**Background**

We are a start-up that sells picking help to small warehouses, and we need our first robots in customers' hands. Those sites have conveyors, racking and doors laid out for people, and they won't rebuild. We want a wheeled humanoid warehouse robot: two arms and a head on a base that drives itself.

**Goals**

- Lift 11.3 kg (25 lb) with one arm and 22.7 kg (50 lb) with both.
- Put goods down anywhere from 300 to 1,600 mm above the floor, 700 mm beyond the front of its base.
- Take closed cartons and small loose goods.
- Follow a conveyor sideways without turning round, and travel between stations at 1.2 m/s.
- Keep hold of goods through an emergency stop or a loss of power.
- Work 14 hours on one charge.

**Constraints**

- The base, wheels included, stands in an existing bay 650 mm square between conveyor and rack.
- With its arms down the robot passes a 2,100 mm doorway.
- Mass up to 200 kg, for the customers' goods lifts.
- Indoor concrete floors with cardboard dust and sills of 10 mm.
- People share the aisles. Emergency stops follow ISO 13850, crushing gaps ISO 13854, and the vehicle is assessed to ISO 3691-4.
- 60 robots a year, at a build cost of €60,000 or less each, with little money for tooling.
- We have a general machine and sheet-metal shop with welding and assembly. Local suppliers cast, forge, mould, extrude, print, coat, cut gears and make circuit boards.

The designer's answer:

**What tips it, and what it must reach**

Two demands pull against each other: a long reach with 22.7 kg, and a bay 650 mm square. I start with the reach.

If the shoulders stay at one height, the best is 950 mm, midway between the shelves. The hand must then get 650 mm up or down and about 808 mm forward, so the arm needs 1,037 mm. With a lift, 988 mm from shoulder to finger pads is enough. At that length the shoulder holds an estimated 173 N m: 11.3 × 9.81 × 0.988 = 110 for the load, 63 for the arm. The longer arm brings 115 for the load and, with its weight 5 % further out, 66 for itself: 181 N m, more than the 178 of the drive I have in mind. It would also be straight at both ends of the range, with no freedom left to turn a carton. So torso, head and arms ride on a column, with 805 mm between the buffers.

The base gets three wheels, each steered and driven. Four would need suspension to stay on an uneven floor, and suspension lets a tall mast nod. Two driven wheels with castors can't go sideways. Three always stand, but the base is weak toward its rear corners, so a rigid ball unit sits under each, 12 mm off the floor. That is 2 mm more than a 10 mm sill, and it catches a lean at 4°.

The bay decides the rest. By my estimate, 22.7 kg at full reach overturns the base by 51 N m. To hold it with 50 mm in reserve, the front wheels must move forward by (51 + 0.05 × 9.81 × 204) / (9.81 × 204) = 0.075 m. With its tyres turned the worst way the base already takes 615 mm, and 690 doesn't fit. I accept a load chart instead: 22.7 kg with the elbows down and the pads 880 mm ahead of the base's centre, 7 kg at the full 1,190. The controller keeps to it, and two strain sensors on the mast give the safety relay its own measure.

**Seventeen joints from one build**

Each arm has seven joints, and steering adds three. Seventeen finished actuators would take too much of €60,000, so I buy strain wave gears, frameless motors, bearings and brakes, and turn the housings here. One build in three sizes covers all of them, with a wider output bearing at the arm twist.

| Axis | Needs, N m | Rated, N m |
|---|---|---|
| Shoulder pitch, roll | 173 | 178 |
| Arm twist, elbow | 91 | 105 |
| Forearm twist, wrist yaw and pitch | 36 | 47 |
| Steering | 50 | 105 |

The steering case is the whole loaded robot on one scrubbing tyre: 0.8 × 2,000 N × 0.031 m. For speeding up I allow half as much again, which stays under 0.7 of each arm gear's peak. The brakes hold 400, 240 and 80 N m at the joints. The twist bearing sees about 160 N m of tilt and bears 670.

Each link down to the wrist has a milled 6061 plate that seats the next joint's bearing, with a cover over the drive. Where the arm's moment turns a corner, at shoulder, upper arm and forearm, one row of screws would pry open. A ribbed heel takes a second row. I estimate that these joints stay shut to 310, 350 and 170 N m, against 240, 240 and 130 in use. Hubs, rotor shafts and cable tubes are 7075. Each drive is hollow, so the cables run through the joints from one driver board to the next.

**The column**

The mast is a 6063 extrusion, 1,427 mm long: two hollow boxes joined by a thin back, with screw ports drawn in. Both rail seats are milled in one set-up. Two size 20 rails and four blocks carry a 12 mm carriage. Four blades reach from it through two slots to the torso, and strip brushes hold cardboard dust back.

Torso, head and arms weigh about 66 kg, so with the load the lift holds 9.81 × 88.7 = 870 N; the drive is rated at 1,050. A toothed belt lets the heavy motor lie in the base. The motor's brake holds 4.5 × 15 / 0.0306 = 2,200 N. Six 7 mm cables follow in a drag chain of 48 mm radius.

**Hands for cartons and for small goods**

A hand that pinches 11.3 kg would need a far larger motor. One servo closes a wide thumb against two fingers with about 18 N all day (3.9 N m / 2 / 0.103 m, less 5 % in the gears between them), and a suction cup holds 42 N. Both are for light goods. Full loads hang on the fingers or are clamped between the hands' rubber backs. At a friction of 0.8 that takes 22.7 × 9.81 / 1.6 = 139 N a side, and the arms give 177. The neck's servos turn a 1 kg head with 3 N m.

**What 60 a year allows**

Seven designs of large plain cover are moulded in ABS from aluminium tools, with 0.6° of draft and notch edges that lean 3° so the mould halves can shut. Intricate shells are sintered in PA12, which needs no tool. Base and column are closed with laser-cut 5052, folded where needed. Steel plates would weigh nearly three times as much at the same thickness, so the two 12 mm base plates are aluminium too.

**Stopping without dropping anything**

Three laser scanners, two stop buttons and the mast sensors act on the safety relay. Arms, lift, steering and wheels brake, and 0.3 s later two contactors cut the drives' power. A small buffer battery keeps the hand servos and pumps alive. Four hold-to-run buttons at the rear release the brakes by hand. The 26 kg main battery lies on the floor plate and slides out to the right, once the right skirt, its bands, the plug and one clamp are off.

**Order of assembly**

Each joint drive is built into its seat plate on the bench. The wheel modules go onto the chassis plate, and that onto the floor plate's pillars. Mast, rails, carriage and belt follow, then base panels and torso. Each arm is built outward from its shoulder roll plate, with the cable threaded at every joint, and then screwed to its bar on the torso. A hand comes off with seven screws at the wrist, once its leads are unplugged.

**Check against the brief**

- Payload: the joints meet 11.3 and 22.7 kg (at 700 mm out a shoulder holds 11.3 × 9.81 × 0.808 + 63 = 153 of 178 N m; for the 173 at full stretch the arm must be weighed first), though a single hand takes 11.3 kg only if it can hang on the fingers. The base misses it at long reach: the full 22.7 kg goes only about 565 mm beyond the front, and at full stretch the limit is 7 kg. To take the full load to 700 mm, the base needs a counterweight at its rear; whether the 19 kg left up to 200 are enough, with the ledges and floor cameras out of them too, has to be worked out. With a loaded arm out to the side, a stop may lean the robot onto a ball unit. The load chart must cover that too, by a sum still to be done.
- Reach: met for light goods; the worst place is 300 mm high, about 740 mm out with the lift at its lowest, 860. At 980 it is only about 660, so for 700 the lift must go below that, where people must stay 1.5 m away.
- Cartons and small goods: to be tested. The clamp needs a friction of at least 0.63, and dusty board may give less. Full cartons must also rest on a ledge on each hand; how it gets under them has to be tested.
- Sideways travel: met, as all three wheels steer through 90°; whether 0.1 m/s with the arms out is enough at the conveyor must be asked of the buyer. Speed: met at 1.5 m/s (18.2 rad/s × 82.5 mm), but only with the arms folded back; in other poses it creeps at 0.1 m/s.
- Holding goods through a stop: provided for, to be tested.
- 14 hours: not shown. 3.2 kWh allow 230 W, and computer, router, relay, scanners and 17 released brakes take 60 + 6 + 5 + 12 + 17 × 6 = 185 before any motor turns. The motors' share has to be worked out; the brakes may need a lower holding voltage, or the robot a larger battery.
- Bay: met, 615 mm. Doorway: met, about 1,910 mm with lift and head at their highest.
- Mass: specified at 160 kg, but my sum of the groups is nearer 181. That leaves 19 up to 200, on an estimate, so the limit isn't shown: counterweight, ledges and floor cameras must be added to the sum, then the robot weighed with them on. With 22.7 kg aboard it is at 204 already, and the counterweight may use up the rest, so it must ride the goods lifts empty.
- Cardboard dust: the covers' vents and the computer's inlet have no filters yet; these must be added, and the heat behind them tested.
- Sills: to be tested, in the travel pose. The ball units clear 10 mm by 2, less what the tyres squash, which has to be measured; if nothing is left, they must sit higher. Sills must be crossed square, as askew a front wheel on one lowers the opposite unit by 4 mm. The drives push with 220 N at most, so the wheels need a run-up to climb it: from rest, one that bears 667 N takes 667 × 39.4 / 82.5 = about 320 N, and the two front ones meet a sill together. At the 0.35 m/s allowed there, the robot brings 0.5 × 204 × 0.35² = 12 J and the push 220 × 0.039 = 9 J, against 2 × 667 × 0.01 = 13 J to lift both; what the blow at the edge takes has to be tested.
- ISO 13854: missed at two places, the column's foot and the deck under the elbows. The carriage stops 25 mm short of the slots' upper ends, and at the top of travel the column's bumpers end 25 over the back shells' edge, 8 mm above the torso plate; 28 mm longer, they would come within 5 mm of the plate, too close for a finger. The lower buffers stand on posts of 135 mm and stop the lift at 860, where an arm has 120 between shoulder and deck; without the posts the shoulders would strike it. A shoulder that swings forward there still comes within about 30 mm of the cover round the column's foot, so below 980, where less than 120 can stay, lift and shoulders move only while the scanners see nobody within 1.5 m. An elbow closes on the deck from higher up: with the upper arm hanging and the forearm level, 980 - 58 - 370 - 175 - 333 = 44 mm stay under it at 980, and 120 only from 1,056 up; a lowered forearm leaves less. So in every pose that brings any part of an arm within 120 of the base, the same lock holds the lift and the whole arm.
- ISO 13850 and ISO 3691-4: to be assessed. A low obstacle that the scanners miss could still throw the robot over at full speed. Depth cameras must watch the floor on every side and stop it in time; the lowest thing that they have to see is to be worked out.
- Cost: not costed; pieces and hours must be added up against the €60,000 before release. Own-built joints, few moulds and flat sheet serve it.

The model that follows doesn't have the counterweight, the ledges, the floor cameras and the dust filters yet. No robot may go to a customer without them, nor without the scanners' lock on lift and arms.

design.py (build123d, millimetres) builds the pieces and their assembly, and ends with product, the parts list, where each made piece names the folder of its shop programs. Its other words: bodies: what moves as one, the first standing still; joins: how the copies of a body hold; joints: a tree, each at 0 in the pose drawn; stops: copies that meet at the end of a range; couples: gears, screws, belts and cables; rolls: how it runs on the floor; cables: drawn only; order: each copy with the way it comes from, and how far; show: about six seconds of the product at work; along: threaded on before the wire is fixed; bends: pressed aside as the other moves; yearly: how many are made in a year; spec: the ratings, loads, sizes and flows of such a product; drives: what moves each axis; tools: tool points with their payload. Part 1 of 6:

FILE: design.py
"""Wheeled two-arm warehouse robot with a lift column. x is forward, y the robot's left, z up."""

import functools
import math
from collections import defaultdict
from contextlib import contextmanager
from dataclasses import dataclass, replace

from build123d import *


# ---------------------------------------------------------------- pose
LIFT_AT = 1390  # top of the collar above the floor
NECK_TILT = 35
# shoulder pitch, shoulder roll, arm twist, elbow, forearm twist, wrist yaw, wrist pitch
ARM_POSE = {"left": (16, 14, 14, 66, 0, 14, 0), "right": (20, 25, 30, 75, 0, 20, 0)}
ARM_RANGE = ((-178, 178), (-15, 130), (-150, 150), (0, 135), (-178, 178), (-60, 60), (-90, 90))
LIFT_RANGE = (860, 1665)  # from buffer to buffer; lower, an arm would have less than 120 between shoulder and deck
OVERTRAVEL = 10  # the limit sensors trip this far before the buffers

# ---------------------------------------------------------------- axes
SHOULDER_X, SHOULDER_Y, SHOULDER_Z = 205, 235, -58  # from the top of the collar
UPPER_ARM = 370
ELBOW_DROP = 120  # the forearm's axis lies this far under the elbow's
FOREARM = 315
WRIST = 76
GRIP_X = 215  # the middle of the finger pads
NECK_X, NECK_Z = 215, 62
WHEELS = {"left": (228, 222), "right": (228, -222), "rear": (-217, 0)}

WALL = 3  # of the covers
DRAFT = 0.6  # degrees, on those that are moulded
LEAN = math.tan(math.radians(DRAFT))
SHUT_OFF = 3  # degrees, on the edges of their notches, where the mould's halves meet
SPLAY = math.tan(math.radians(SHUT_OFF))
INSIDE_R = WALL / 2  # where two of their walls meet
EDGE_BREAK = 0.2  # brushed onto the cut edges of every aluminium sheet
SMALLEST_WINDOW = 50  # round its edge; what is shorter is a screw's hole

# ---------------------------------------------------------------- screws and dowels
# Cap screws are class 12.9; every screw in metal is set with medium threadlocker.
PITCH = {2.5: 0.45, 3: 0.5, 4: 0.7, 5: 0.8, 6: 1, 8: 1.25, 10: 1.5}
CLEARANCE = {2.5: 2.9, 2.9: 3.4, 3: 3.4, 4: 4.5, 5: 5.5, 6: 6.6, 8: 9, 10: 11}
COUNTERBORE = {2.5: 5.2, 2.9: 6.5, 3: 6.5, 4: 7.8, 5: 9.2, 6: 11, 8: 14, 10: 17.5}
CAP_HEAD = {2.5: (4.5, 2), 3: (5.5, 2.5), 4: (7, 3), 5: (8.5, 4), 6: (10, 5), 8: (13, 6), 10: (16, 8)}  # ISO 4762: head, key
BUTTON_HEAD = {3: (5.7, 2), 4: (7.6, 2.5), 5: (9.5, 3), 6: (10.5, 4)}  # ISO 7380
TAPPING_PILOT = 2.3
DOWEL_FIT, DOWEL_ROOM, REAMING = 0.02, 0.3, 0.2
CLINCH = {3: (4.2, 6.3, 1.5), 4: (5.4, 7.9, 2)}  # self-clinching nuts: shank, body, height

X, Y, Z = Vector(1, 0, 0), Vector(0, 1, 0), Vector(0, 0, 1)
UP = (Align.CENTER, Align.CENTER, Align.MIN)
DOWN = (Align.CENTER, Align.CENTER, Align.MAX)
CUT = Mode.SUBTRACT


def level(z):
    """Sketches in x, y; extrudes upward."""
    return Plane.XY.offset(z)


def front(x):
    """Sketches in y, z; extrudes forward."""
    return Plane.YZ.offset(x)


def side(y):
    """Sketches in x, z; extrudes toward -y."""
    return Plane.XZ.offset(-y)


def frame(origin, z_dir, x_dir=None):
    return Location(Plane(origin, x_dir=x_dir or (Y if abs(Vector(z_dir).X) > 0.9 else X), z_dir=z_dir))


def facing(way, points):
    return [frame(p, way) for p in points]


def polar(d, count, start=0):
    return [(d / 2 * math.cos(a := math.radians(start + 360 * k / count)), d / 2 * math.sin(a)) for k in range(count)]


def both(points):
    """A half outline on y > 0, closed by its mirror image."""
    return [*points, *((p[0], -p[1], *p[2:]) for p in reversed(points))]


def grid(xs, ys):
    return [(x, y) for x in xs for y in ys]


def outline(plane, corners):
    """A face through corners (u, v) or (u, v, radius)."""
    points, runs = [Vector(c[0], c[1]) for c in corners], []
    for k, (p, corner) in enumerate(zip(points, corners)):
        radius = corner[2] if len(corner) > 2 else 0
        back, ahead = (points[k - 1] - p).normalized(), (points[(k + 1) % len(points)] - p).normalized()
        half = math.radians(back.get_angle(ahead)) / 2
        reach = radius / math.tan(half)
        runs.append([p + back * reach, p + (back + ahead).normalized() * (radius / math.sin(half) - radius), p + ahead * reach] if radius > 0 else [p])
    edges = []
    for run, following in zip(runs, runs[1:] + runs[:1]):
        if len(run) > 1:
            edges.append(Edge.make_three_point_arc(*run))
        if (following[0] - run[-1]).length > 1e-6:
            edges.append(Edge.make_line(run[-1], following[0]))
    face = Face(Wire(edges))
    return plane * (face if face.normal_at().Z > 0 else -face)


def rect(u0, u1, v0, v1, radius=0):
    return [(u0, v0, radius), (u1, v0, radius), (u1, v1, radius), (u0, v1, radius)]


def inset(corners, by):
    """The corners of a convex outline, moved inward."""
    points, out = [Vector(c[0], c[1]) for c in corners], []
    for k, (p, corner) in enumerate(zip(points, corners)):
        back, ahead = (points[k - 1] - p).normalized(), (points[(k + 1) % len(points)] - p).normalized()
        q = p + (back + ahead).normalized() * (by / math.sin(math.radians(back.get_angle(ahead)) / 2))
        out.append((q.X, q.Y, max(corner[2] - by, 0) if len(corner) > 2 and corner[2] else 0))
    return out


def section(corners):
    """Half a turned section through corners (diameter, z) or (diameter, z, chamfer)."""
    points, out = [Vector(c[0] / 2, c[1]) for c in corners], []
    for k, (p, corner) in enumerate(zip(points, corners)):
        near = (points[k - 1], points[(k + 1) % len(points)])
        out += [p + (q - p).normalized() * corner[2] for q in near] if len(corner) > 2 else [p]
    return outline(Plane.XZ, [(p.X, p.Y) for p in out])


def ring(inner, outer, top, low):
    return section([(inner, top), (outer, top), (outer, low), (inner, low)])


def bore(d, depth, places):
    with Locations(*places):
        Cylinder(d / 2, depth, align=DOWN, mode=CUT)


def boss(d, height, places, mode=Mode.ADD):
    with Locations(*places):
        Cylinder(d / 2, height, align=UP, mode=mode)


def block(x0, x1, y0, y1, z0, z1, mode=Mode.ADD):
    with Locations(((x0 + x1) / 2, (y0 + y1) / 2, (z0 + z1) / 2)):
        Box(x1 - x0, y1 - y0, z1 - z0, mode=mode)


def lead_in(d, at, size=0.5):
    """Chamfers the mouth of a bore."""
    with Locations(at):
        Cone(d / 2, d / 2 + size, size, align=DOWN, mode=CUT)


def rim(part, way):
    """The outer edges of the face that lies furthest along way."""
    return part.faces().filter_by(GeomType.PLANE).sort_by(Axis((0, 0, 0), way))[-1].outer_wire().edges()


def brushed(blank, thick):
    """A sheet with its outline and its windows broken on both faces; screw holes lie under their heads."""
    through = lambda edge: edge.geom_type == GeomType.LINE and abs(edge.length - thick) < 1e-3
    with BuildPart() as sheet:
        add(blank)
        sides = [face for face in sheet.faces() if any(map(through, face.edges()))]
        borders = {edge for face in sheet.faces() if face not in sides for wire in face.wires() if wire.length > SMALLEST_WINDOW for edge in wire.edges()}
        chamfer([edge for face in sides for edge in face.edges() if edge in borders], EDGE_BREAK)
    return sheet.part


def drafted(face, way, height):
    """Narrows as it rises along way."""
    with BuildPart() as body:
        extrude(face, height, dir=way)
        draft([wall for wall in body.faces() if abs(wall.normal_at().dot(way)) < 0.01], Plane(face.center(), z_dir=way), DRAFT)
    add(body.part)


def vents(at, columns, rows, length, width, pitch, depth=20, taper=0):
    """Columns of slots along the x of a frame that looks out of the wall."""
    slots = grid([(k - (columns - 1) / 2) * (length + 4) for k in range(columns)], [(k - (rows - 1) / 2) * pitch for k in range(rows)])
    extrude([-outline(Plane(at * Pos(0, 0, depth / 2)), rect(x - length / 2, x + length / 2, y - width / 2, y + width / 2, width / 2)) for x, y in slots], depth, taper=taper, mode=CUT)


@dataclass
class Screws:
    """A set of screws: each seat lies under a head and looks the way that the screw comes out; the thread begins at grip."""

    m: float
    length: float
    grip: float
    seats: list
    kind: str = "Cap"

    @property
    def name(self):
        return f"Tapping screw {self.m}x{self.length}" if self.kind == "Tapping" else f"{self.kind} screw M{self.m}x{self.length}"

    def at(self, depth):
        return [seat * Pos(0, 0, -depth) for seat in self.seats]

    def moved(self, by):
        return Screws(self.m, self.length, self.grip, [by * seat for seat in self.seats], self.kind)

    def mirrored(self):
        return Screws(self.m, self.length, self.grip, [reflect(seat) for seat in self.seats], self.kind)

    def clear(self, sink=0):
        bore(CLEARANCE[self.m], self.grip, self.seats)
        if sink:
            boss(COUNTERBORE[self.m] + (self.kind == "Button"), sink, self.seats, CUT)

    def tap(self, through=0):
        if self.kind == "Tapping":
            bore(TAPPING_PILOT, math.ceil(self.length - self.grip) + 2, self.at(self.grip))
            return
        depth = through or math.ceil(self.length - self.grip + max(1.5 * PITCH[self.m], 1))
        bore(self.m, depth, self.at(self.grip))
        if not through:
            bore(round(self.m - PITCH[self.m] + 0.01, 1), depth + 2.5 * PITCH[self.m], self.at(self.grip))

    def clinch(self, sheet):
        bore(CLINCH[self.m][0], sheet, self.at(self.grip))

    def threads(self):
        """For a bought part that takes these screws."""
        ends = zip(self.at(self.grip), self.at(math.ceil(self.length - self.grip + 0.7) + self.grip))
        return [{"male": False, "d": self.m, "pitch": PITCH[self.m], "from": list(a.position), "to": list(b.position)} for a, b in ends]


@dataclass
class Dowels:
    """They take the torque across a screwed face: each seat lies in that face and looks out of the piece that they are pressed into."""

    d: float
    length: float
    seats: list
    depth: float = 0  # to which they are pressed, if not half way

    def __post_init__(self):
        self.depth = self.depth or self.length / 2

    @property
    def name(self):
        return f"Dowel {self.d}x{self.length}"

    def moved(self, by):
        return Dowels(self.d, self.length, [by * seat for seat in self.seats], self.depth)

    def ream(self, d, depth, seats):
        bore(d, depth, seats)
        bore(self.d - REAMING, depth + 2, seats)

    def tight(self, through=0):
        if through:
            bore(self.d - DOWEL_FIT, through, self.seats)
        else:
            self.ream(self.d - DOWEL_FIT, self.depth, self.seats)

    def loose(self, through=0):
        if through:
            boss(self.d + DOWEL_FIT, through, self.seats, CUT)
        else:
            self.ream(self.d + DOWEL_FIT, self.length / 2 + 0.5, [seat * Rot(180, 0, 0) for seat in self.seats])

    def clear(self, through):
        boss(self.d + DOWEL_ROOM, through, self.seats, CUT)


def reflect(place):
    """The same place on the other side of y = 0."""
    plane = Plane(place)
    origin, x_dir, z_dir = (Vector(v.X, -v.Y, v.Z) for v in (plane.origin, plane.x_dir, plane.z_dir))
    return Location(Plane(origin, x_dir=x_dir, z_dir=z_dir))


def other_hand(part):
    with BuildPart() as mirrored:
        add(mirror(part, Plane.XZ, mode=Mode.PRIVATE))
    return mirrored.part


def make_cap_screw(m, length):
    head, key = CAP_HEAD[m]
    with BuildPart() as screw:
        revolve(section([(0, m), (head, m), (head, 0), (m, 0), (m, -length), (0, -length)]), Axis.Z)
        extrude(outline(level(m / 2), polar(key / math.cos(math.pi / 6), 6)), m / 2, mode=CUT)
    return screw.part


def make_button_screw(m, length):
    head, key = BUTTON_HEAD[m]
    with BuildPart() as screw:
        revolve(section([(0, 0.55 * m), (0.6 * head, 0.55 * m), (head, 0.12 * m), (head, 0), (m, 0), (m, -length), (0, -length)]), Axis.Z)
        extrude(outline(level(0.2 * m), polar(key / math.cos(math.pi / 6), 6)), m, mode=CUT)
    return screw.part


def make_set_screw(m, length):
    with BuildPart() as screw:
        revolve(section([(0, 0), (m, 0), (m, -length, 0.15 * m), (0, -length)]), Axis.Z)
        extrude(outline(level(0), polar(m / 2 / math.cos(math.pi / 6), 6)), -0.6 * m, mode=CUT)
    return screw.part


def make_dowel(d, length):
    with BuildPart() as dowel:
        revolve(section([(0, length), (d, length, d / 10), (d, 0, d / 10), (0, 0)]), Axis.Z)
    return dowel.part


def make_clinch_nut(m):
    shank, body, high = CLINCH[m]
    with BuildPart() as nut:
        revolve(section([(m, high), (body, high), (body, 0), (shank, 0), (shank, -0.9), (m, -0.9)]), Axis.Z)
    return nut.part


def make_tapping_screw(d, length):
    with BuildPart() as screw:
        revolve(section([(0, 0.8 * d), (1.93 * d, 0.8 * d, 0.8), (1.93 * d, 0), (d, 0), (d, -length), (0, -length)]), Axis.Z)
        block(-1.5, 1.5, -0.4, 0.4, 0.3 * d, d, CUT)
        block(-0.4, 0.4, -1.5, 1.5, 0.3 * d, d, CUT)
    return screw.part


# ---------------------------------------------------------------- joint drives
# One build in three sizes. The output face lies on z = 0 and the motor below it; the leads leave toward +x.
# With 11.3 kg on the pads at full reach the shoulders hold 173 N m, twist and elbow 91, the wrists 36; half as much again, to speed up, stays under 0.7 of each peak.
# Every drive has a spring-applied brake, which holds 400, 240 or 80 N m at the joint.
SEAL_LIP = 5  # of the seat plate, in front of the crossed roller bearing
SPIGOT = 2
CLAMP_RING = 4
BEARING_RING, WIDE_FLANGE, WIDE_ROOM = 3, 14, 84
# A crossed roller bearing's rings come up to 0.1 narrow. Each ring and its seat are measured, and a shim of 0.16 to 0.34, in steps of 0.02, is chosen so that the screws nip the ring by 0.02 to 0.04.
NIP, SHIM = 0.03, 0.2
# When a joint brakes, the cup pushes the wave generator back with up to 300 N. A retaining ring behind the front bearing takes that; its groove bears over 3000.
RETAINER_T, RETAINER_WALL, GROOVE_W, GROOVE_DEEP, GROOVE_LAND = 0.64, 2.2, 0.7, 0.4, 0.8
TUBE_FLANGE = 2.5
READER = 1.6
PRESS = 0.03  # shafts are this much over a pressed bore
BEARING_FIT = 0.01  # k5 on shafts, N7 in housings
GLUE = 0.04
SLIP = 0.03  # spigots are this much under their H7 bore
FLAT = 0.5  # two on each end of a rotor shaft turn the wave generator and the brake
FLAT_PLAY = 0.15  # the shaft is this much narrower across them than its hubs; the round seat centres the wave generator, and retaining compound fills the rest
STRETCH, LIP_PRESS = 0.8, 0.4  # a V-ring's bore is this much under its shaft, and its lip is drawn this far into its face
LINER, PUSH_FIT = 0.4, 0.1  # a sleeve's wall; plastic and rubber parts are this much over their bore


@dataclass
class Drive:
    size: int
    ratio: int
    rated: float  # N m: motor x ratio x 0.7
    peak: float
    speed: float
    gear_mean: float  # the largest mean torque that the gear bears
    stand: float  # output face above the seat plate
    od: float  # circular spline: diameter, width, pilot, bolt circle, screw and its length and sinking
    width: float
    pilot: float
    pcd: float
    m: float
    ring_length: float
    ring_sink: float
    teeth_d: float  # flexspline: pitch circle, length, boss, bolt circle
    cup: float
    boss_d: float
    boss_t: float
    boss_bore: float
    boss_pcd: float
    cup_length: float
    out: tuple  # output screws: thread, bolt circle, number
    dowel_pcd: float
    out_pilot: float
    roller: tuple  # bore, outside, width
    ball: tuple
    ball_name: int
    washer: tuple  # preloads the rotor's bearings: outside, bore, sheet, fitted and free height, force
    motor: tuple  # outside, stack, length over the windings, air gap, bore
    motor_torque: float
    amps: float
    tube: float
    brake: float  # N m
    grams: tuple  # circular spline, flexspline, wave generator, stack, windings, rotor
    seat_pcd: float = 0  # a second ring of screws, outside a bearing that is too wide for the first

    def __post_init__(self):
        self.name = f"{self.size} wide" if self.seat_pcd else str(self.size)
        motor_d, stack, length = self.motor[:3]
        self.plate_top = -self.stand
        self.roller_top = self.plate_top - SEAL_LIP
        self.roller_low = self.roller_top - self.roller[2]
        self.plate_low = self.roller_low - SPIGOT
        self.plate = self.plate_top - self.plate_low
        self.cup_top = self.roller_low - CLAMP_RING
        self.spline_low = self.cup_top - self.cup
        self.spline_top = self.spline_low + self.width
        self.winding_top = self.spline_low - 7
        self.winding_low = self.winding_top - length
        self.stack_top = self.winding_top - (length - stack) / 2
        self.stack_low = self.stack_top - stack
        self.housing_low = self.winding_low - 2.5
        self.cap_low = self.housing_low - 2.5
        self.reader_top = self.cap_low - 12
        self.end = self.reader_top - READER
        self.ball_lows = (self.spline_low - 3.5 - self.ball[2], self.cap_low + 1 + self.washer[3])
        self.groove_d, self.groove_low = self.ball[1] + 2 * GROOVE_DEEP, self.ball_lows[0] - GROOVE_W
        self.nose_d, self.nose_low = self.ball[1] + 5, self.groove_low - GROOVE_LAND
        self.flange_d, self.seal_d, self.body_d = self.roller[1] - 18, self.roller[1] - 10, motor_d + 14
        self.lead = frame((self.body_d / 2, 0, self.winding_low + 1.5), X)
        seat = self.plate_top - self.ring_sink
        self.ring_screws = Screws(self.m, self.ring_length, seat - self.spline_low, [Pos(x, y, seat) for x, y in polar(self.pcd, 12)])
        self.seat_sink, self.seat_screws = self.ring_sink, self.ring_screws
        if self.seat_pcd:
            self.seat_sink = self.m + 0.2
            self.seat_screws = Screws(self.m, self.ring_length, self.plate + BEARING_RING - self.seat_sink, [Pos(x, y, self.plate_top - self.seat_sink) for x, y in polar(self.seat_pcd, 12)])
        # Eight screws and two hardened dowels tie the flexspline to the hub: 180, 410 and 860 N m against peaks of 120, 200 and 480.
        self.cup_grip, turn = CLAMP_RING + self.boss_t + TUBE_FLANGE, 22.5 * (self.out[2] == 8)
        self.cup_screws = Screws(self.m, self.cup_length, self.cup_grip, facing(-Z, [(x, y, self.roller_low - self.cup_grip) for x, y in polar(self.boss_pcd, 8, turn)]))
        self.cup_dowels = Dowels(self.m, {5: 20, 4: 20, 3: 16}[self.m], facing(-Z, [(x, y, self.roller_low) for x, y in polar(self.boss_pcd, 2, 22.5 - turn)]))
        self.dowels = Dowels(self.m, {5: 16, 4: 12, 3: 10}[self.m], [Pos(x, y) for x, y in polar(self.dowel_pcd, 2, 90)])
        self.cap_screws = self.rear_screws(0, 22)

    def rear_screws(self, extra, length):
        return Screws(3, length, self.housing_low - self.end + extra, facing(-Z, [(x, y, self.end - extra) for x, y in polar(self.body_d - 7, 3, 60)]))

    def output_screws(self, grip, length, count=0):
        """On a circle of 8 or 16; the last is left out where a cable passes."""
        m, pcd, most = self.out
        return Screws(m, length, grip, [Pos(x, y, grip) for x, y in polar(pcd, 8 * math.ceil(most / 8), 22.5)[: count or most]])

    def cut_seat(self, at):
        """In a link's plate: the bearing's seat, the seal's bore and the ring of screws."""
        bore(self.seal_d, self.plate, [at * Pos(0, 0, self.plate_top)])
        bore(self.roller[1] - BEARING_FIT, self.roller_top - NIP - self.plate_low, [at * Pos(0, 0, self.roller_top - NIP)])
        lead_in(self.seal_d, at * Pos(0, 0, self.plate_top))
        lead_in(self.roller[1] - BEARING_FIT, at * Pos(0, 0, self.plate_low) * Rot(180, 0, 0))
        self.seat_screws.moved(at).clear(self.seat_sink)

    def cut_pilot(self, at, thick):
        """In the next link's plate: the bore for the hub's pilot, which the cable passes, and the holes for its dowels."""
        self.dowels.moved(at).loose()
        boss(self.out_pilot, thick, [at], CUT)
        lead_in(self.out_pilot, at * Rot(180, 0, 0))


D32 = Drive(size=32, ratio=160, rated=178, peak=480, speed=84, gear_mean=281, stand=5, od=110, width=14, pilot=90, pcd=100, m=5, ring_length=65, ring_sink=4.2,
            teeth_d=81.3, cup=38, boss_d=52, boss_t=7, boss_bore=26, boss_pcd=40, cup_length=22, out=(4, 65, 15), dowel_pcd=50, out_pilot=30,
            roller=(60, 90, 13), ball=(25, 37, 7), ball_name=6805, washer=(36.6, 31, 0.4, 1.7, 3.8, 60),
            motor=(85, 15, 26, 63, 51), motor_torque=1.6, amps=10, tube=20, brake=2.5, grams=(445, 178, 230, 189, 170, 134))
D25 = Drive(size=25, ratio=120, rated=105, peak=200, speed=120, gear_mean=140, stand=1, od=85, width=10, pilot=67, pcd=75, m=4, ring_length=55, ring_sink=4.2,
            teeth_d=63.5, cup=32, boss_d=40, boss_t=5, boss_bore=20, boss_pcd=30, cup_length=18, out=(4, 30, 8), dowel_pcd=30, out_pilot=20,
            roller=(40, 65, 10), ball=(20, 32, 7), ball_name=6804, washer=(31.6, 26.4, 0.4, 1.6, 3, 50),
            motor=(70, 18, 28, 51, 40), motor_torque=1.25, amps=8.2, tube=15, brake=2, grams=(210, 84, 105, 161, 110, 112))
D20 = Drive(size=20, ratio=160, rated=47, peak=120, speed=142, gear_mean=64, stand=1, od=70, width=7.5, pilot=54, pcd=62, m=3, ring_length=50, ring_sink=3.2,
            teeth_d=50.8, cup=29, boss_d=32, boss_t=4, boss_bore=16, boss_pcd=24, cup_length=16, out=(3, 24, 8), dowel_pcd=24, out_pilot=15,
            roller=(30, 55, 10), ball=(17, 26, 5), ball_name=6803, washer=(25.6, 21.4, 0.3, 1.4, 3.2, 40),
            motor=(50, 14, 22, 35, 26), motor_torque=0.42, amps=4.4, tube=12, brake=0.5, grams=(130, 56, 65, 69, 43, 49))
# The whole loaded arm tilts the twist joint's bearing with 160 N m, so that drive has a wider one, which bears 670.
D25_WIDE = replace(D25, roller=(50, 80, 13), out=(4, 42, 8), dowel_pcd=42, seat_pcd=92, ring_length=30, ring_sink=32.2)


def make_output_hub(d):
    way, seat, pilot, shoulder = d.tube - 2, d.roller[0] + BEARING_FIT, d.out_pilot - SLIP, d.roller_top - NIP + SHIM
    with BuildPart() as hub:
        revolve(section([(way, SPIGOT, 0.5), (pilot, SPIGOT, 0.5), (pilot, 0), (d.flange_d, 0, 0.5), (d.flange_d, shoulder), (seat, shoulder), (seat, d.roller_low, 0.5),
                         (d.boss_bore, d.roller_low, 0.5), (d.boss_bore, d.roller_low + 3), (way, d.roller_low + 3)]), Axis.Z)
        if d.out[1] == d.boss_pcd:
            d.cup_screws.tap(through=-d.roller_low)
        else:
            d.cup_screws.tap()
            d.output_screws(0, 8).tap(through=-shoulder * (d.out[1] > seat))
        d.dowels.tight()
        d.cup_dowels.tight()
    return hub.part


def make_inner_shim(d):
    return turned(ring(d.roller[0] + 0.1, d.flange_d, d.roller_top - NIP + SHIM, d.roller_top - NIP))


def make_outer_shim(d):
    return turned(ring(d.seal_d, d.roller[1] - 0.1, d.roller_low, d.roller_low - SHIM))


def make_clamp_ring(d):
    with BuildPart() as clamp:
        revolve(section([(d.boss_bore, d.roller_low, 0.3), (d.flange_d, d.roller_low, 0.3), (d.flange_d, d.cup_top + 1), (d.boss_d, d.cup_top + 1), (d.boss_d, d.cup_top),
                         (d.boss_bore, d.cup_top, 0.3)]), Axis.Z)
        d.cup_screws.clear()
        d.cup_dowels.loose(through=d.cup_grip)
    return clamp.part


def make_cable_tube(d):
    """Its flange is the flexspline's washer: the spigot centres it, and the dowels pass clear. Its far end carries the output's encoder ring."""
    way, spigot, flange = d.tube - 2, d.boss_bore - SLIP, d.cup_top - d.boss_t
    with BuildPart() as tube:
        revolve(section([(way, d.roller_low + 2.5), (spigot, d.roller_low + 2.5, 0.5), (spigot, flange), (d.boss_d, flange), (d.boss_d, flange - TUBE_FLANGE),
                         (d.tube, flange - TUBE_FLANGE), (d.tube, d.end, 0.3), (way, d.end)]), Axis.Z)
        d.cup_screws.clear()
        d.cup_dowels.clear(d.cup_grip)
    return tube.part


def make_gear_housing(d):
    spigot, way = d.roller[1] - SLIP, d.seal_d
    with BuildPart() as housing:
        revolve(section([(way, d.roller_low - SHIM), (spigot, d.roller_low - SHIM, 0.5), (spigot, d.plate_low), (d.od, d.plate_low, 0.5), (d.od, d.spline_top, 0.5),
                         (d.pilot, d.spline_top, 0.5), (d.pilot, d.cup_top + 1), (way, d.cup_top + 1)]), Axis.Z)
        d.ring_screws.clear()
    return housing.part


def make_bearing_ring(d):
    """Clamps the wide bearing's outer ring, over the heads of the gear's screws."""
    spigot, back, outer, room = d.roller[1] - SLIP, d.plate_low - BEARING_RING, d.seat_pcd + 10, WIDE_ROOM - SLIP
    with BuildPart() as clamp:
        revolve(section([(d.seal_d, d.roller_low - SHIM), (spigot, d.roller_low - SHIM, 0.5), (spigot, d.plate_low), (outer, d.plate_low), (outer, back), (room, back), (room, back - SPIGOT, 0.5),
                         (d.seal_d, back - SPIGOT)]), Axis.Z)
        d.seat_screws.clear()
    return clamp.part


def make_wide_gear_housing(d):
    top, outer, floor = d.plate_low - BEARING_RING, d.seat_pcd + 10, d.plate_top - d.ring_sink
    with BuildPart() as housing:
        revolve(section([(WIDE_ROOM, top, 0.5), (outer, top, 0.5), (outer, top - WIDE_FLANGE, 0.5), (d.od, top - WIDE_FLANGE), (d.od, d.spline_top, 0.5),
                         (d.pilot, d.spline_top, 0.5), (d.pilot, floor), (WIDE_ROOM, floor)]), Axis.Z)
        d.ring_screws.clear()
        d.seat_screws.tap(through=WIDE_FLANGE)
    return housing.part


def make_motor_housing(d):
    top, stator, ball, seat = d.spline_low, d.motor[0] + GLUE, d.ball[1], d.ball[1] - BEARING_FIT
    with BuildPart() as housing:
        revolve(section([(d.pilot, top, 0.5), (d.od, top, 0.5), (d.od, top - 15), (d.body_d, top - 15), (d.body_d, d.housing_low, 0.5), (stator, d.housing_low, 0.5), (stator, d.stack_top),
                         (stator - 3, d.stack_top), (stator - 3, top - 6), (d.nose_d, top - 6), (d.nose_d, d.nose_low), (seat, d.nose_low, 0.2), (seat, top - 3.5),
                         (ball - 3, top - 3.5), (ball - 3, top - 2.5), (d.pilot, top - 2.5)]), Axis.Z)
        revolve(ring(0, d.groove_d, d.ball_lows[0], d.groove_low), Axis.Z, mode=CUT)
        d.ring_screws.tap()
        d.cap_screws.tap()
        bore(4.6, 9, [d.lead])
    return housing.part


def make_retaining_ring(d):
    with BuildPart() as retainer:
        revolve(ring(d.groove_d - 2 * RETAINER_WALL, d.groove_d, d.groove_low + RETAINER_T, d.groove_low), Axis.Z, 340)
    return retainer.part


def make_end_cap(d):
    """The rear bearing slides in it, on a wave washer."""
    ball, spigot, top, floor = d.ball[1], d.motor[0] + GLUE - SLIP, d.ball_lows[1] + d.ball[2], d.cap_low + 1
    with BuildPart() as cap:
        revolve(section([(ball + SLIP, top, 0.5), (ball + 5, top), (ball + 5, d.housing_low + 1.5), (spigot, d.housing_low + 1.5, 0.5), (spigot, d.housing_low), (d.body_d, d.housing_low),
                         (d.body_d, d.cap_low, 0.5), (ball - 4, d.cap_low), (ball - 4, floor), (ball + SLIP, floor)]), Axis.Z)
        d.cap_screws.clear()
    return cap.part


def make_wave_washer(d):
    outside, inside, sheet, fitted = d.washer[:4]
    swing = (fitted - sheet) / 2
    waves = [Edge.make_spline([(x, y, swing + swing * math.cos(3 * math.atan2(y, x))) for x, y in polar(edge, 36)], periodic=True) for edge in (inside, outside)]
    with BuildPart() as washer:
        extrude(Face.make_surface_from_curves(*waves), sheet, dir=Z)
    return washer.part


def across_flats(d):
    return d.ball[0] - 2 * FLAT - FLAT_PLAY


def flats(d, low, high, gap=0):
    """What two flats take off a shaft's end."""
    inner = (across_flats(d) + gap) / 2
    for s in (1, -1):
        block(*sorted((s * inner, s * (inner + 1))), -6, 6, low, high, CUT)


def flatted_bore(d, low, high):
    """Slides over the shaft's flats."""
    with BuildPart() as plug:
        boss(d.ball[0] + BEARING_FIT + GLUE, high - low, [Pos(0, 0, low)])
        flats(d, low, high, FLAT_PLAY)
    return plug.part


def shaft_recess(d):
    """Clears the nose of the motor housing: inner and outer diameter, mouth and floor."""
    return d.ball[0] + 2.8, d.nose_d + 1, d.stack_top + 0.5, round(d.nose_low - 0.5, 2)


def make_rotor_shaft(d):
    shoulder, recess, lip, floor = shaft_recess(d)
    way, seat, magnets = d.tube + 2, d.ball[0] + BEARING_FIT, d.motor[4] - GLUE
    first, second, end = d.ball_lows[0], d.ball_lows[1] + d.ball[2], d.reader_top + 3.5
    with BuildPart() as shaft:
        revolve(section([(way, d.spline_top), (seat, d.spline_top, 0.5), (seat, first), (shoulder, first), (shoulder, lip), (magnets + 2, lip), (magnets + 2, d.stack_top),
                         (magnets, d.stack_top), (magnets, second + 0.5, 0.5), (shoulder, second + 0.5), (shoulder, second), (seat, second), (seat, end, 0.5), (way, end)]), Axis.Z)
        if floor < lip:
            revolve(ring(shoulder, recess, lip, floor), Axis.Z, mode=CUT)
        flats(d, first + d.ball[2], d.spline_top)
        flats(d, end, d.cap_low)
    return shaft.part


def turned(face):
    with BuildPart() as part:
        revolve(face, Axis.Z)
    return part.part


def bearing_ring(sizes, outer):
    """A ring of a bearing that stands on z = 0, with its half of the raceway."""
    inside, outside, width = sizes
    mid, depth, way = (inside + outside) / 2, (outside - inside) / 5, 1 if outer else -1
    edge, gap = outside if outer else inside, mid + way * 0.3
    return turned(section([(edge, 0, 0.3), (edge, width, 0.3), (gap, width), (gap, width / 2 + depth / 2), (gap + way * depth, width / 2), (gap, width / 2 - depth / 2), (gap, 0)]))


def make_roller_outer_ring(d):
    return bearing_ring(d.roller, True)


def make_roller_inner_ring(d):
    return bearing_ring(d.roller, False)


def ball_race(ball):
    return ball[0] + 0.32 * (ball[1] - ball[0])


def make_ball_outer_ring(ball):
    return turned(section([(ball_race(ball) + 0.4, 0), (ball[1], 0, 0.3), (ball[1], ball[2], 0.3), (ball_race(ball) + 0.4, ball[2])]))


def make_ball_inner_ring(ball):
    return turned(ring(ball[0], ball_race(ball), ball[2], 0))


def make_tube_seal(d):
    """A V-ring, stretched onto the cable tube: its lip presses on the wave generator, and keeps the grease from the brake and the encoders."""
    corners = [(-STRETCH, 1.8), (-STRETCH, 6), (7, 6), (7, 3), (2.5, 3), (8, 1), (8, -LIP_PRESS), (6, -LIP_PRESS)]
    return turned(section([(d.tube + more, d.spline_top + z) for more, z in corners]))


def make_lip_seal(d):
    """Its lip is drawn spread, as it lies on the hub."""
    top, low, outer = d.plate_top, d.plate_top - 4, d.seal_d + PUSH_FIT
    return turned(section([(outer, top), (outer, low), (d.seal_d - 2, low), (d.seal_d - 2, top - 1.2), (d.flange_d + 2.4, top - 1.2), (d.flange_d + 2.4, low + 1), (d.flange_d, low + 1.5), (d.flange_d + 1, top)]))


def make_circular_spline(d):
    teeth, top, low = d.teeth_d + 0.2, d.spline_top, d.spline_low
    with BuildPart() as spline:
        revolve(section([(teeth, top + SPIGOT), (d.pilot, top + SPIGOT, 0.3), (d.pilot, top), (d.od, top, 0.5), (d.od, low, 0.5), (d.pilot, low), (d.pilot, low - SPIGOT, 0.3), (teeth, low - SPIGOT)]), Axis.Z)
        d.ring_screws.clear()
    return spline.part


def make_flexspline(d):
    teeth, wall, top = d.teeth_d - 0.4, d.teeth_d - 1.4, d.cup_top
    with BuildPart() as cup:
        revolve(section([(d.boss_bore, top), (d.boss_d, top), (d.boss_d, top - 0.5), (wall, top - 0.5, 2.5), (wall, d.spline_top + 1), (teeth, d.spline_top), (teeth, d.spline_low),
                         (wall - 1.6, d.spline_low), (wall - 1.6, top - 1.3, 2), (d.boss_d, top - 1.3), (d.boss_d, top - d.boss_t), (d.boss_bore, top - d.boss_t)]), Axis.Z)
        d.cup_screws.clear()
        d.cup_dowels.loose(through=d.cup_grip)
    return cup.part


def make_wave_generator(d):
    """A plug with a plain hollow hub and its thin ball bearing; the ellipse, a few tenths, is left round"""
    race, top, low, hub = d.teeth_d - 3.4, d.spline_top, d.spline_low, d.ball[0] + 3
    with BuildPart() as wave:
        revolve(section([(0, top), (0.76 * race, top), (0.76 * race, top - 1.5), (0.9 * race, top - 1.5), (0.9 * race, top), (race, top, 0.3), (race, low, 0.3), (0.9 * race, low),
                         (0.9 * race, low + 1.5), (0.76 * race, low + 1.5), (0.76 * race, low), (hub, low), (hub, low - 3.5), (0, low - 3.5)]), Axis.Z)
        add(flatted_bore(d, low - 3.5, top), mode=CUT)
    return wave.part


def make_stator_windings(d):
    """The end turns on both faces of the stack, with the slot copper between them."""
    inner, outer = d.motor[3] + 1, d.motor[0] - 5
    with BuildPart() as windings:
        revolve(section([(inner, d.winding_top, 1), (outer, d.winding_top, 1), (outer, d.stack_top), (inner, d.stack_top)]), Axis.Z)
        revolve(section([(inner, d.winding_low, 1), (outer, d.winding_low, 1), (outer, d.stack_low), (inner, d.stack_low)]), Axis.Z)
        extrude(winding_slots(d), d.motor[1])
    return windings.part


def winding_slots(d, count=18):
    inner, outer = d.motor[3] / 2 + 1.5, d.motor[0] / 2 - 3.5
    return [outline(Plane(Pos(0, 0, d.stack_low) * Rot(0, 0, 360 * k / count)), both([(inner, inner / 12), (outer, outer / 10)])) for k in range(count)]


def make_stator_stack(d):
    with BuildPart() as stack:
        revolve(ring(d.motor[3], d.motor[0], d.stack_top, d.stack_low), Axis.Z)
        extrude(winding_slots(d), d.motor[1], mode=CUT)
    return stack.part


def make_magnet_rotor(d):
    return turned(ring(d.motor[4], d.motor[3] - 1.2, d.stack_top, d.stack_low))


def make_brake_body(d):
    inner, pocket, top = d.ball[0] + 17, d.body_d - 16, d.cap_low
    with BuildPart() as brake:
        revolve(section([(inner, top), (d.body_d, top), (d.body_d, d.reader_top), (inner, d.reader_top), (inner, top - 3.7), (pocket, top - 3.7), (pocket, top - 1.8), (inner, top - 1.8)]), Axis.Z)
        d.cap_screws.clear()
    return brake.part


def make_brake_disc(d):
    """Floats on the shaft's flats, so that it runs free of both faces."""
    hub, disc, top = d.ball[0] + 7, d.body_d - 18, d.cap_low
    with BuildPart() as brake:
        revolve(section([(0, top - 0.5), (hub, top - 0.5), (hub, top - 2), (disc, top - 2), (disc, top - 3.5), (hub, top - 3.5), (hub, top - 5.5), (0, top - 5.5)]), Axis.Z)
        add(flatted_bore(d, top - 5.5, top - 0.5), mode=CUT)
    return brake.part


def bore_liner(d, low):
    """Keeps the cables off the hub and the tube."""
    way = d.tube - 2
    return turned(ring(way - 2 * LINER, way - GLUE, SPIGOT, low))


def make_bore_liner(d):
    return bore_liner(d, d.end)


def make_steering_liner():
    return bore_liner(D25, D25.end + 9)


def make_motor_encoder_ring(d):
    bore_d, top = d.ball[0] - BEARING_FIT, d.reader_top + 6
    return turned(section([(bore_d, top), (bore_d + 14, top), (bore_d + 14, top - 5), (bore_d + 7, top - 5), (bore_d + 7, top - 2.5), (bore_d, top - 2.5)]))


def make_output_encoder_ring(d):
    return turned(ring(d.tube - 2 * BEARING_FIT, d.ball[0] + 5, d.reader_top + 3, d.reader_top + 1))


def make_encoder_reader(d):
    with BuildPart() as reader:
        revolve(ring(d.tube + 2, d.body_d, d.reader_top, d.end), Axis.Z)
        block(d.body_d / 2 - 9, d.body_d / 2 - 3, 6, 16, d.end - 4, d.end)  # socket
        d.cap_screws.clear()
    return reader.part


# The servo driver lies on a link's plate, which cools it through a pad.
DRIVER_X, DRIVER_Y, BOARD_T, PAD_T = 56, 80, 1.6, 0.5
DRIVER_HOLES = [(0, 35), (0, -35)]
DRIVER_SOCKETS = {"in": (19, -20), "out": (19, 20), "motor": (-19, 22), "brake": (-22, -12), "sense": (-22, -27), "tool": (-22, -36.3)}
DRIVER_SCREWS = Screws(3, 8, BOARD_T + PAD_T, [Pos(x, y, BOARD_T) for x, y in DRIVER_HOLES])


def driver_place(drive_at, d, gap=14):
    """Behind a seat plate, beside its drive."""
    return drive_at * Pos(d.od / 2 + gap + DRIVER_X / 2, 0, d.plate_low - PAD_T) * Rot(180, 0, 0)


def make_driver_board():
    with BuildPart() as board:
        extrude(outline(level(0), rect(-DRIVER_X / 2, DRIVER_X / 2, -DRIVER_Y / 2, DRIVER_Y / 2, 3)), BOARD_T)
        bore(3.2, BOARD_T, DRIVER_SCREWS.seats)
    return board.part


def make_thermal_pad():
    with BuildPart() as pad:
        extrude(outline(level(-PAD_T), rect(-DRIVER_X / 2, DRIVER_X / 2, -DRIVER_Y / 2, DRIVER_Y / 2, 3)), PAD_T)
        DRIVER_SCREWS.clear()
    return pad.part


# ---------------------------------------------------------------- arms
# Pieces are drawn for the left arm, each in the frame of its link: the upper arm hangs, the forearm points along +x.
EDGE_R, FOREARM_EDGE_R = 3, 2  # round the open face of each purple plate
BOSS_D, WELL_D, WELL_WALL, WELL_FLOOR = 10, 8.5, 2, 3.5
LUG_HALF, LUG_HIGH = 5, 14
# The three plates on which the arm's main moments turn a corner have a ribbed heel with a second row of screws, put in from inside
# With 9 kN in each M6 and 6 kN in each M5 they stay shut up to 310, 350 and 170 N m; half as much again as the rated load brings 240, 240 and 130.
HEEL, HEEL_ROW, HEEL_RIB = 16, 9.5, 6


def cover_screws(way, points):
    """At the bottom of a cover's deep wells; points lie on the plate."""
    return Screws(3, 10, WELL_FLOOR, [at * Pos(0, 0, WELL_FLOOR) for at in facing(way, points)])


def cover_bosses(screws, length):
    """Leaves the wells' walls standing in a cover's room."""
    boss(BOSS_D, length, screws.at(screws.grip), CUT)


def well_cones(d, length, places):
    with Locations(*places):
        Cone(d / 2, d / 2 + length * LEAN, length, align=UP, mode=CUT)


def well_walls(screws, length):
    well_cones(WELL_D + 2 * WELL_WALL, length, screws.at(screws.grip))


def wells(screws, length):
    screws.clear()
    well_cones(WELL_D, length, screws.seats)


def splayed(r, run):
    """How far a notch's leaning edge lies from the middle of its round end, that far toward the rim."""
    return r * math.hypot(1, SPLAY) + run * SPLAY


def round_notch(r, rim_at):
    mouth, end = splayed(r, -rim_at), splayed(r, -r)
    return [(-mouth, rim_at), (mouth, rim_at), (end, r, r), (-end, r, r)]


def heel_pocket(plane, half, top):
    """Leaves a heel below top, and a rib at each side up to the hub's axis."""
    inner, out = half - HEEL_RIB, half + HEEL_RIB
    extrude(outline(plane, [(-inner, top, 7), (inner, top, 7), (inner, 0), (out, 0), (out, out), (-out, out), (-out, 0), (-inner, 0)]), HEEL, mode=CUT)


def make_cover_lug():
    """Bonded inside a cover, for a screw from the plate's side."""
    with BuildPart() as lug:
        drafted(outline(level(0), rect(-LUG_HALF, LUG_HALF, -LUG_HALF, LUG_HALF, 1)), Z, LUG_HIGH)
        boss(TAPPING_PILOT, 10, [Location()], CUT)
    return lug.part


# Shoulder bracket: a bar from the pitch drive back to the plate that carries the roll drive.
BAR_IN, BAR_T, BAR_FRONT, BAR_HALF = -98, 23, 45, 44
PITCH_AT = frame((0, BAR_IN, 0), Y, -X)
ROLL_X = -171
ROLL_AT = frame((ROLL_X, 0, 0), X, -Z)
ROLL_FACE, ROLL_BACK, ROLL_COVER_END = ROLL_X + D32.plate_top, ROLL_X + D32.plate_low, -304
ROLL_OUTLINE = [(BAR_IN, 61, 22), (61, 61, 50), (61, -177, 30), (-61, -177, 30), (BAR_IN, -60, 40)]
BAR_CABLE_Y = -83
PITCH_OUTPUT = D32.output_screws(BAR_T - 7, 25).moved(PITCH_AT)
BAR_SCREWS = Screws(6, 35, D32.plate, facing(-X, [(ROLL_BACK, BAR_IN + BAR_T / 2, z) for z in (-31, -10, 10, 31)]))
BAR_DOWELS = Dowels(6, 20, facing(-X, [(ROLL_FACE, BAR_IN + BAR_T / 2, z) for z in (-20.5, 20.5)]))
ROLL_DRIVER = driver_place(ROLL_AT, D32, 20)
ROLL_COVER_SCREWS = cover_screws(-X, [(ROLL_BACK, y, z) for y, z in ((-66, 44), (47, -48), (42, -154), (-42, -154))])


def make_shoulder_bar():
    with BuildPart() as bar:
        extrude(outline(side(BAR_IN + BAR_T), both([(ROLL_FACE, BAR_HALF - 5), (BAR_FRONT, BAR_HALF, 14)])), BAR_T)
        fillet(rim(bar, Y), EDGE_R)
        D32.cut_pilot(PITCH_AT, BAR_T)
        PITCH_OUTPUT.clear(7)
        block(ROLL_FACE, 0, BAR_CABLE_Y - 4, BAR_IN + BAR_T, -4, 4, CUT)  # cable groove
        BAR_SCREWS.tap()
        BAR_DOWELS.tight()
    return bar.part


def make_roll_plate_left():
    with BuildPart() as plate:
        extrude(outline(front(ROLL_BACK), ROLL_OUTLINE), D32.plate)
        fillet(rim(plate, X), EDGE_R)
        D32.cut_seat(ROLL_AT)
        BAR_SCREWS.clear()
        BAR_DOWELS.loose()
        bore(9, D32.plate, [frame((ROLL_FACE, BAR_CABLE_Y, 0), X)])
        pockets = (rect(-32, 32, -170, -135, 6), [(-46, -134, 6), (-46, -48, 6), (-88, -48, 6), (-66, -134, 6)])
        extrude([outline(front(ROLL_BACK), corners) for corners in pockets], 16, mode=CUT)  # saves weight
        ROLL_COVER_SCREWS.tap()
        DRIVER_SCREWS.moved(ROLL_DRIVER).tap()
    return plate.part


def make_roll_plate_right():
    return other_hand(make_roll_plate_left())


def roll_skin(wall):
    with BuildPart() as skin:
        drafted(outline(front(ROLL_BACK), inset(ROLL_OUTLINE, wall)), -X, ROLL_BACK - ROLL_COVER_END - wall)
        fillet(rim(skin, -X), 20 - wall)
        extrude(outline(front(ROLL_COVER_END + wall), [(y, z, max(r, 6)) for y, z, r in inset(ROLL_OUTLINE, 25 + wall / 2)]), -1, taper=30)  # a raised panel
        if wall:
            well_walls(ROLL_COVER_SCREWS, 120)
    return skin.part


def make_roll_cover_left():
    with BuildPart() as cover:
        add(roll_skin(0))
        add(roll_skin(WALL), mode=CUT)
        wells(ROLL_COVER_SCREWS, 120)
        vents(frame((ROLL_COVER_END, 0, -105), -X, Y), 2, 6, 20, 2.5, 6)
    return cover.part


def make_roll_cover_right():
    return other_hand(make_roll_cover_left())


# Shoulder: a wall on the roll drive's hub, and the plate that carries the twist drive.
TAB_T = 18
SHOULDER_R, SHOULDER_TOP, SHOULDER_REAR, SHOULDER_WALL_R = 60, 57, ROLL_X - WALL, 44
TWIST_Z = -72
TWIST_AT = frame((0, 0, TWIST_Z), -Z, -X)
TWIST_BACK = TWIST_Z - D25_WIDE.plate_low
SHOULDER_OUTLINE = both([(SHOULDER_REAR, SHOULDER_R), (SHOULDER_R, SHOULDER_R, SHOULDER_R)])
SHOULDER_NOTCH = round_notch(SHOULDER_WALL_R + 0.5, TWIST_BACK)
ROLL_OUTPUT = D32.output_screws(TAB_T, 25).moved(ROLL_AT)
SHOULDER_WALL_SCREWS = Screws(6, 22, 10, facing(-Z, [(ROLL_X + TAB_T / 2, y, TWIST_BACK - 10) for y in (-33, -11, 11, 33)]))
SHOULDER_HEEL_SCREWS = Screws(6, 25, 13, facing(Z, [(ROLL_X + TAB_T + HEEL_ROW, y, TWIST_BACK + 13) for y in (-24, -8, 8, 24)]))
SHOULDER_WALL_DOWELS = Dowels(6, 12, facing(-Z, [(ROLL_X + TAB_T / 2, y, TWIST_BACK) for y in (-22, 22)]))
TWIST_DRIVER = driver_place(TWIST_AT, D25_WIDE)
SHOULDER_COVER_SCREWS = Screws(2.9, 16, 8, facing(-Z, [(x, y, TWIST_BACK - 8) for x, y in grid((-140, -44), (-52, 52))]), "Tapping")


def make_shoulder_wall():
    r = SHOULDER_WALL_R
    with BuildPart() as wall:
        extrude(outline(front(ROLL_X), [(-r, TWIST_BACK), (r, TWIST_BACK), (r, r, r), (-r, r, r)]), TAB_T + HEEL)
        heel_pocket(front(ROLL_X + TAB_T), r, TWIST_BACK + SHOULDER_HEEL_SCREWS.grip)
        SHOULDER_HEEL_SCREWS.clear()
        D32.cut_pilot(ROLL_AT, TAB_T)
        ROLL_OUTPUT.clear()
        SHOULDER_WALL_SCREWS.tap()
        SHOULDER_WALL_DOWELS.tight()
    return wall.part


def make_twist_plate():
    with BuildPart() as plate:
        extrude(outline(level(TWIST_BACK - D25_WIDE.plate), [(x, y, r[0] if r else 6) for x, y, *r in SHOULDER_OUTLINE]), D25_WIDE.plate)
        fillet(rim(plate, -Z), EDGE_R)
        D25_WIDE.cut_seat(TWIST_AT)
        SHOULDER_WALL_SCREWS.clear(10)
        SHOULDER_HEEL_SCREWS.tap()
        SHOULDER_WALL_DOWELS.loose()
        SHOULDER_COVER_SCREWS.clear(12)
        extrude(outline(level(TWIST_BACK - 14), rect(-132, -116, -42, 42, 6)), 14, mode=CUT)  # saves weight
        DRIVER_SCREWS.moved(TWIST_DRIVER).tap()
    return plate.part


def shoulder_skin(wall):
    with BuildPart() as skin:
        drafted(outline(level(TWIST_BACK), inset(SHOULDER_OUTLINE, wall)), Z, SHOULDER_TOP - wall - TWIST_BACK)
        fillet(rim(skin, Z).sort_by(Axis.X)[1:], 40 - wall)
        if wall:
            fillet(rim(skin, -X).sort_by(Axis.Z)[1:], INSIDE_R)
    return skin.part


def make_shoulder_cover():
    with BuildPart() as cover:
        add(shoulder_skin(0))
        add(shoulder_skin(WALL), mode=CUT)
        extrude(outline(front(SHOULDER_REAR), SHOULDER_NOTCH), WALL + 2, mode=CUT)
        vents(frame((42, 0, 37), X), 2, 6, 17, 2.6, 4.6, 36, DRAFT)  # nearer the crown, the top row's lips would run out to nothing
    return cover.part


# Upper arm: a head plate on the twist drive's hub, and the long inner plate that carries the elbow drive.
ARM_R, ARM_HALF, ARM_TAB_R = 57, 65, 37
ELBOW_Y = -ARM_HALF - D25.stand
ELBOW_AT = frame((0, ELBOW_Y, -UPPER_ARM), -Y, Z)
ARM_BACK = ELBOW_Y - D25.plate_low
ARM_OUTLINE = [(-ARM_R, TWIST_Z, 20), (ARM_R, TWIST_Z, 20), (ARM_R, -UPPER_ARM - ARM_R, ARM_R), (-ARM_R, -UPPER_ARM - ARM_R, ARM_R)]
ARM_NOTCH = round_notch(ARM_TAB_R + 0.5, ARM_BACK)
TWIST_OUTPUT = D25_WIDE.output_screws(TAB_T, 25).moved(TWIST_AT)
ARM_HEAD_SCREWS = Screws(6, 22, 10, facing(-Y, [(x, ARM_BACK - 10, TWIST_Z - TAB_T / 2) for x in (-30, -10, 10, 30)]))
ARM_HEEL_SCREWS = Screws(6, 25, 15, facing(Y, [(x, ARM_BACK + 15, TWIST_Z - TAB_T - HEEL_ROW) for x in (-18, 0, 18)]))
ARM_HEAD_DOWELS = Dowels(6, 20, facing(-Y, [(x, ARM_BACK, TWIST_Z - TAB_T / 2) for x in (-20, 20)]))
ELBOW_DRIVER = driver_place(ELBOW_AT, D25)

ARM_COVER_SCREWS = cover_screws(Y, [(x, ARM_BACK, z) for x, z in grid((-43, 43), (-110, -243, -338))])


def make_upper_arm_head():
    r = ARM_TAB_R
    with BuildPart() as head:
        extrude(outline(level(TWIST_Z - TAB_T - HEEL), [(-r, ARM_BACK), (r, ARM_BACK), (r, r, r), (-r, r, r)]), TAB_T + HEEL)
        heel_pocket(level(TWIST_Z - TAB_T - HEEL), r, ARM_BACK + ARM_HEEL_SCREWS.grip)
        ARM_HEEL_SCREWS.clear()
        D25_WIDE.cut_pilot(TWIST_AT, TAB_T)
        TWIST_OUTPUT.clear()
        ARM_HEAD_SCREWS.tap()
        ARM_HEAD_DOWELS.tight()
    return head.part


def make_upper_arm_plate():
    with BuildPart() as plate:
        extrude(outline(side(ARM_BACK), ARM_OUTLINE), D25.plate)
        fillet(rim(plate, -Y), EDGE_R)
        D25.cut_seat(ELBOW_AT)
        ARM_HEAD_SCREWS.clear(7)
        ARM_HEEL_SCREWS.tap()
        ARM_HEAD_DOWELS.loose()
        extrude(outline(side(ARM_BACK), rect(-35, 35, -250, -111, 10)), 12, mode=CUT)  # saves weight
        vents(frame((0, ARM_BACK - D25.plate, -135), -Y), 2, 6, 22, 3.5, 7, 12)
        ARM_COVER_SCREWS.tap()
        DRIVER_SCREWS.moved(ELBOW_DRIVER).tap(through=10)
        boss(COUNTERBORE[3], D25.plate - 10, [frame((seat.position.X, ARM_BACK - 10, seat.position.Z), -Y) for seat in DRIVER_SCREWS.moved(ELBOW_DRIVER).seats], CUT)  # the board's screws show in these
    return plate.part


def upper_arm_skin(wall):
    with BuildPart() as skin:
        drafted(outline(side(ARM_BACK), inset(ARM_OUTLINE, wall)), Y, ARM_HALF - wall - ARM_BACK)
        fillet(rim(skin, Y), 19 - wall)
        if wall:
            well_walls(ARM_COVER_SCREWS, 120)
    return skin.part


def make_upper_arm_cover():
    with BuildPart() as cover:
        add(upper_arm_skin(0))
        add(upper_arm_skin(WALL), mode=CUT)
        extrude(outline(level(TWIST_Z - WALL - 2), ARM_NOTCH), WALL + 2, mode=CUT)
        wells(ARM_COVER_SCREWS, 120)
        vents(frame((0, ARM_HALF, -268), Y, Z), 2, 7, 18, 2.5, 5.5)
    return cover.part


# Elbow: a riser on the elbow drive's hub, inside the upper arm, and the L-shaped plate that carries the forearm drive.
ELBOW_R, ELBOW_IN, ELBOW_LIP_X = 55, -135, 10
FOREARM_X = 81
FOREARM_AT = frame((FOREARM_X, 0, -ELBOW_DROP), X, -Y)
ELBOW_FACE, ELBOW_BACK = FOREARM_X + D20.plate_top, FOREARM_X + D20.plate_low
ELBOW_TOP, ELBOW_LOW = -ELBOW_DROP + ELBOW_R, -ELBOW_DROP - ELBOW_R
LIP_R, LIP_LEDGE = ARM_R - D20.plate, 19
NOSE_EDGE, BEVEL_X, BEVEL_DEEP = ELBOW_Y + 0.5, -28, 1.8  # the cover's edge beside the riser is bevelled, so that the parting leans there too
ELBOW_OUTPUT = D25.output_screws(TAB_T, 25).moved(ELBOW_AT).moved(Pos(0, 0, UPPER_ARM))
RISER_SCREWS = Screws(6, 22, 10, facing(X, [(ELBOW_BACK + 10, ELBOW_Y - 10, z) for z in (-11, -27, -43, -59)]))
RISER_DOWELS = Dowels(5, 14, facing(X, [(ELBOW_BACK, ELBOW_Y - 10, z) for z in (-19, -51)]))
LIP_SCREWS = Screws(4, 16, 8, facing(Z, [(ELBOW_BACK + 8.5, y, 8) for y in (-96, -120)]))
FOREARM_DRIVER = driver_place(FOREARM_AT, D20, 20)
ELBOW_COVER_SCREWS = Screws(2.9, 16, 8, facing(X, [(ELBOW_BACK + 8, y, z) for y, z in ((-127, -156), (-127, -50), (-30, -167), (-30, -73))]), "Tapping")
ELBOW_WELL_SCREWS = cover_screws(-X, [(ELBOW_BACK, 33, -153)])


def riser_outline(gap):
    r = LIP_R - 0.5
    return [(ELBOW_BACK, -70 - gap), (ELBOW_BACK, r + gap, r), (-r - gap, r + gap, r + gap), (-r - gap, -70 - gap, 30 + gap)]


def make_elbow_riser_left():
    with BuildPart() as riser:
        extrude(outline(side(ELBOW_Y), riser_outline(0)), TAB_T)
        D25.cut_pilot(Pos(0, 0, UPPER_ARM) * ELBOW_AT, TAB_T)
        ELBOW_OUTPUT.clear()
        RISER_SCREWS.tap()
        RISER_DOWELS.tight()
    return riser.part


def make_elbow_riser_right():
    return other_hand(make_elbow_riser_left())


def make_elbow_plate_left():
    with BuildPart() as plate:
        extrude(outline(front(ELBOW_BACK), [(ELBOW_IN, ELBOW_LOW, 12), (ELBOW_R, ELBOW_LOW, ELBOW_R), (ELBOW_R, ELBOW_TOP, ELBOW_R), (ELBOW_Y, ELBOW_TOP, 6), (ELBOW_Y, 0, 4), (ELBOW_IN, 0, 4)]), D20.plate)
        fillet(rim(plate, X), EDGE_R)
        D20.cut_seat(FOREARM_AT)
        RISER_SCREWS.clear(7)
        RISER_DOWELS.loose()
        ELBOW_COVER_SCREWS.clear(9)
        LIP_SCREWS.tap()
        ELBOW_WELL_SCREWS.tap()
        DRIVER_SCREWS.moved(FOREARM_DRIVER).tap()
    return plate.part


def make_elbow_plate_right():
    return other_hand(make_elbow_plate_left())


def lip_underside(gap):
    r, middle, tip = LIP_R - gap, ELBOW_BACK - LIP_R, ELBOW_LIP_X - gap
    return [(tip, splayed(r, middle - tip)), (middle + r, splayed(r, -r), r), (middle + r, -gap)]
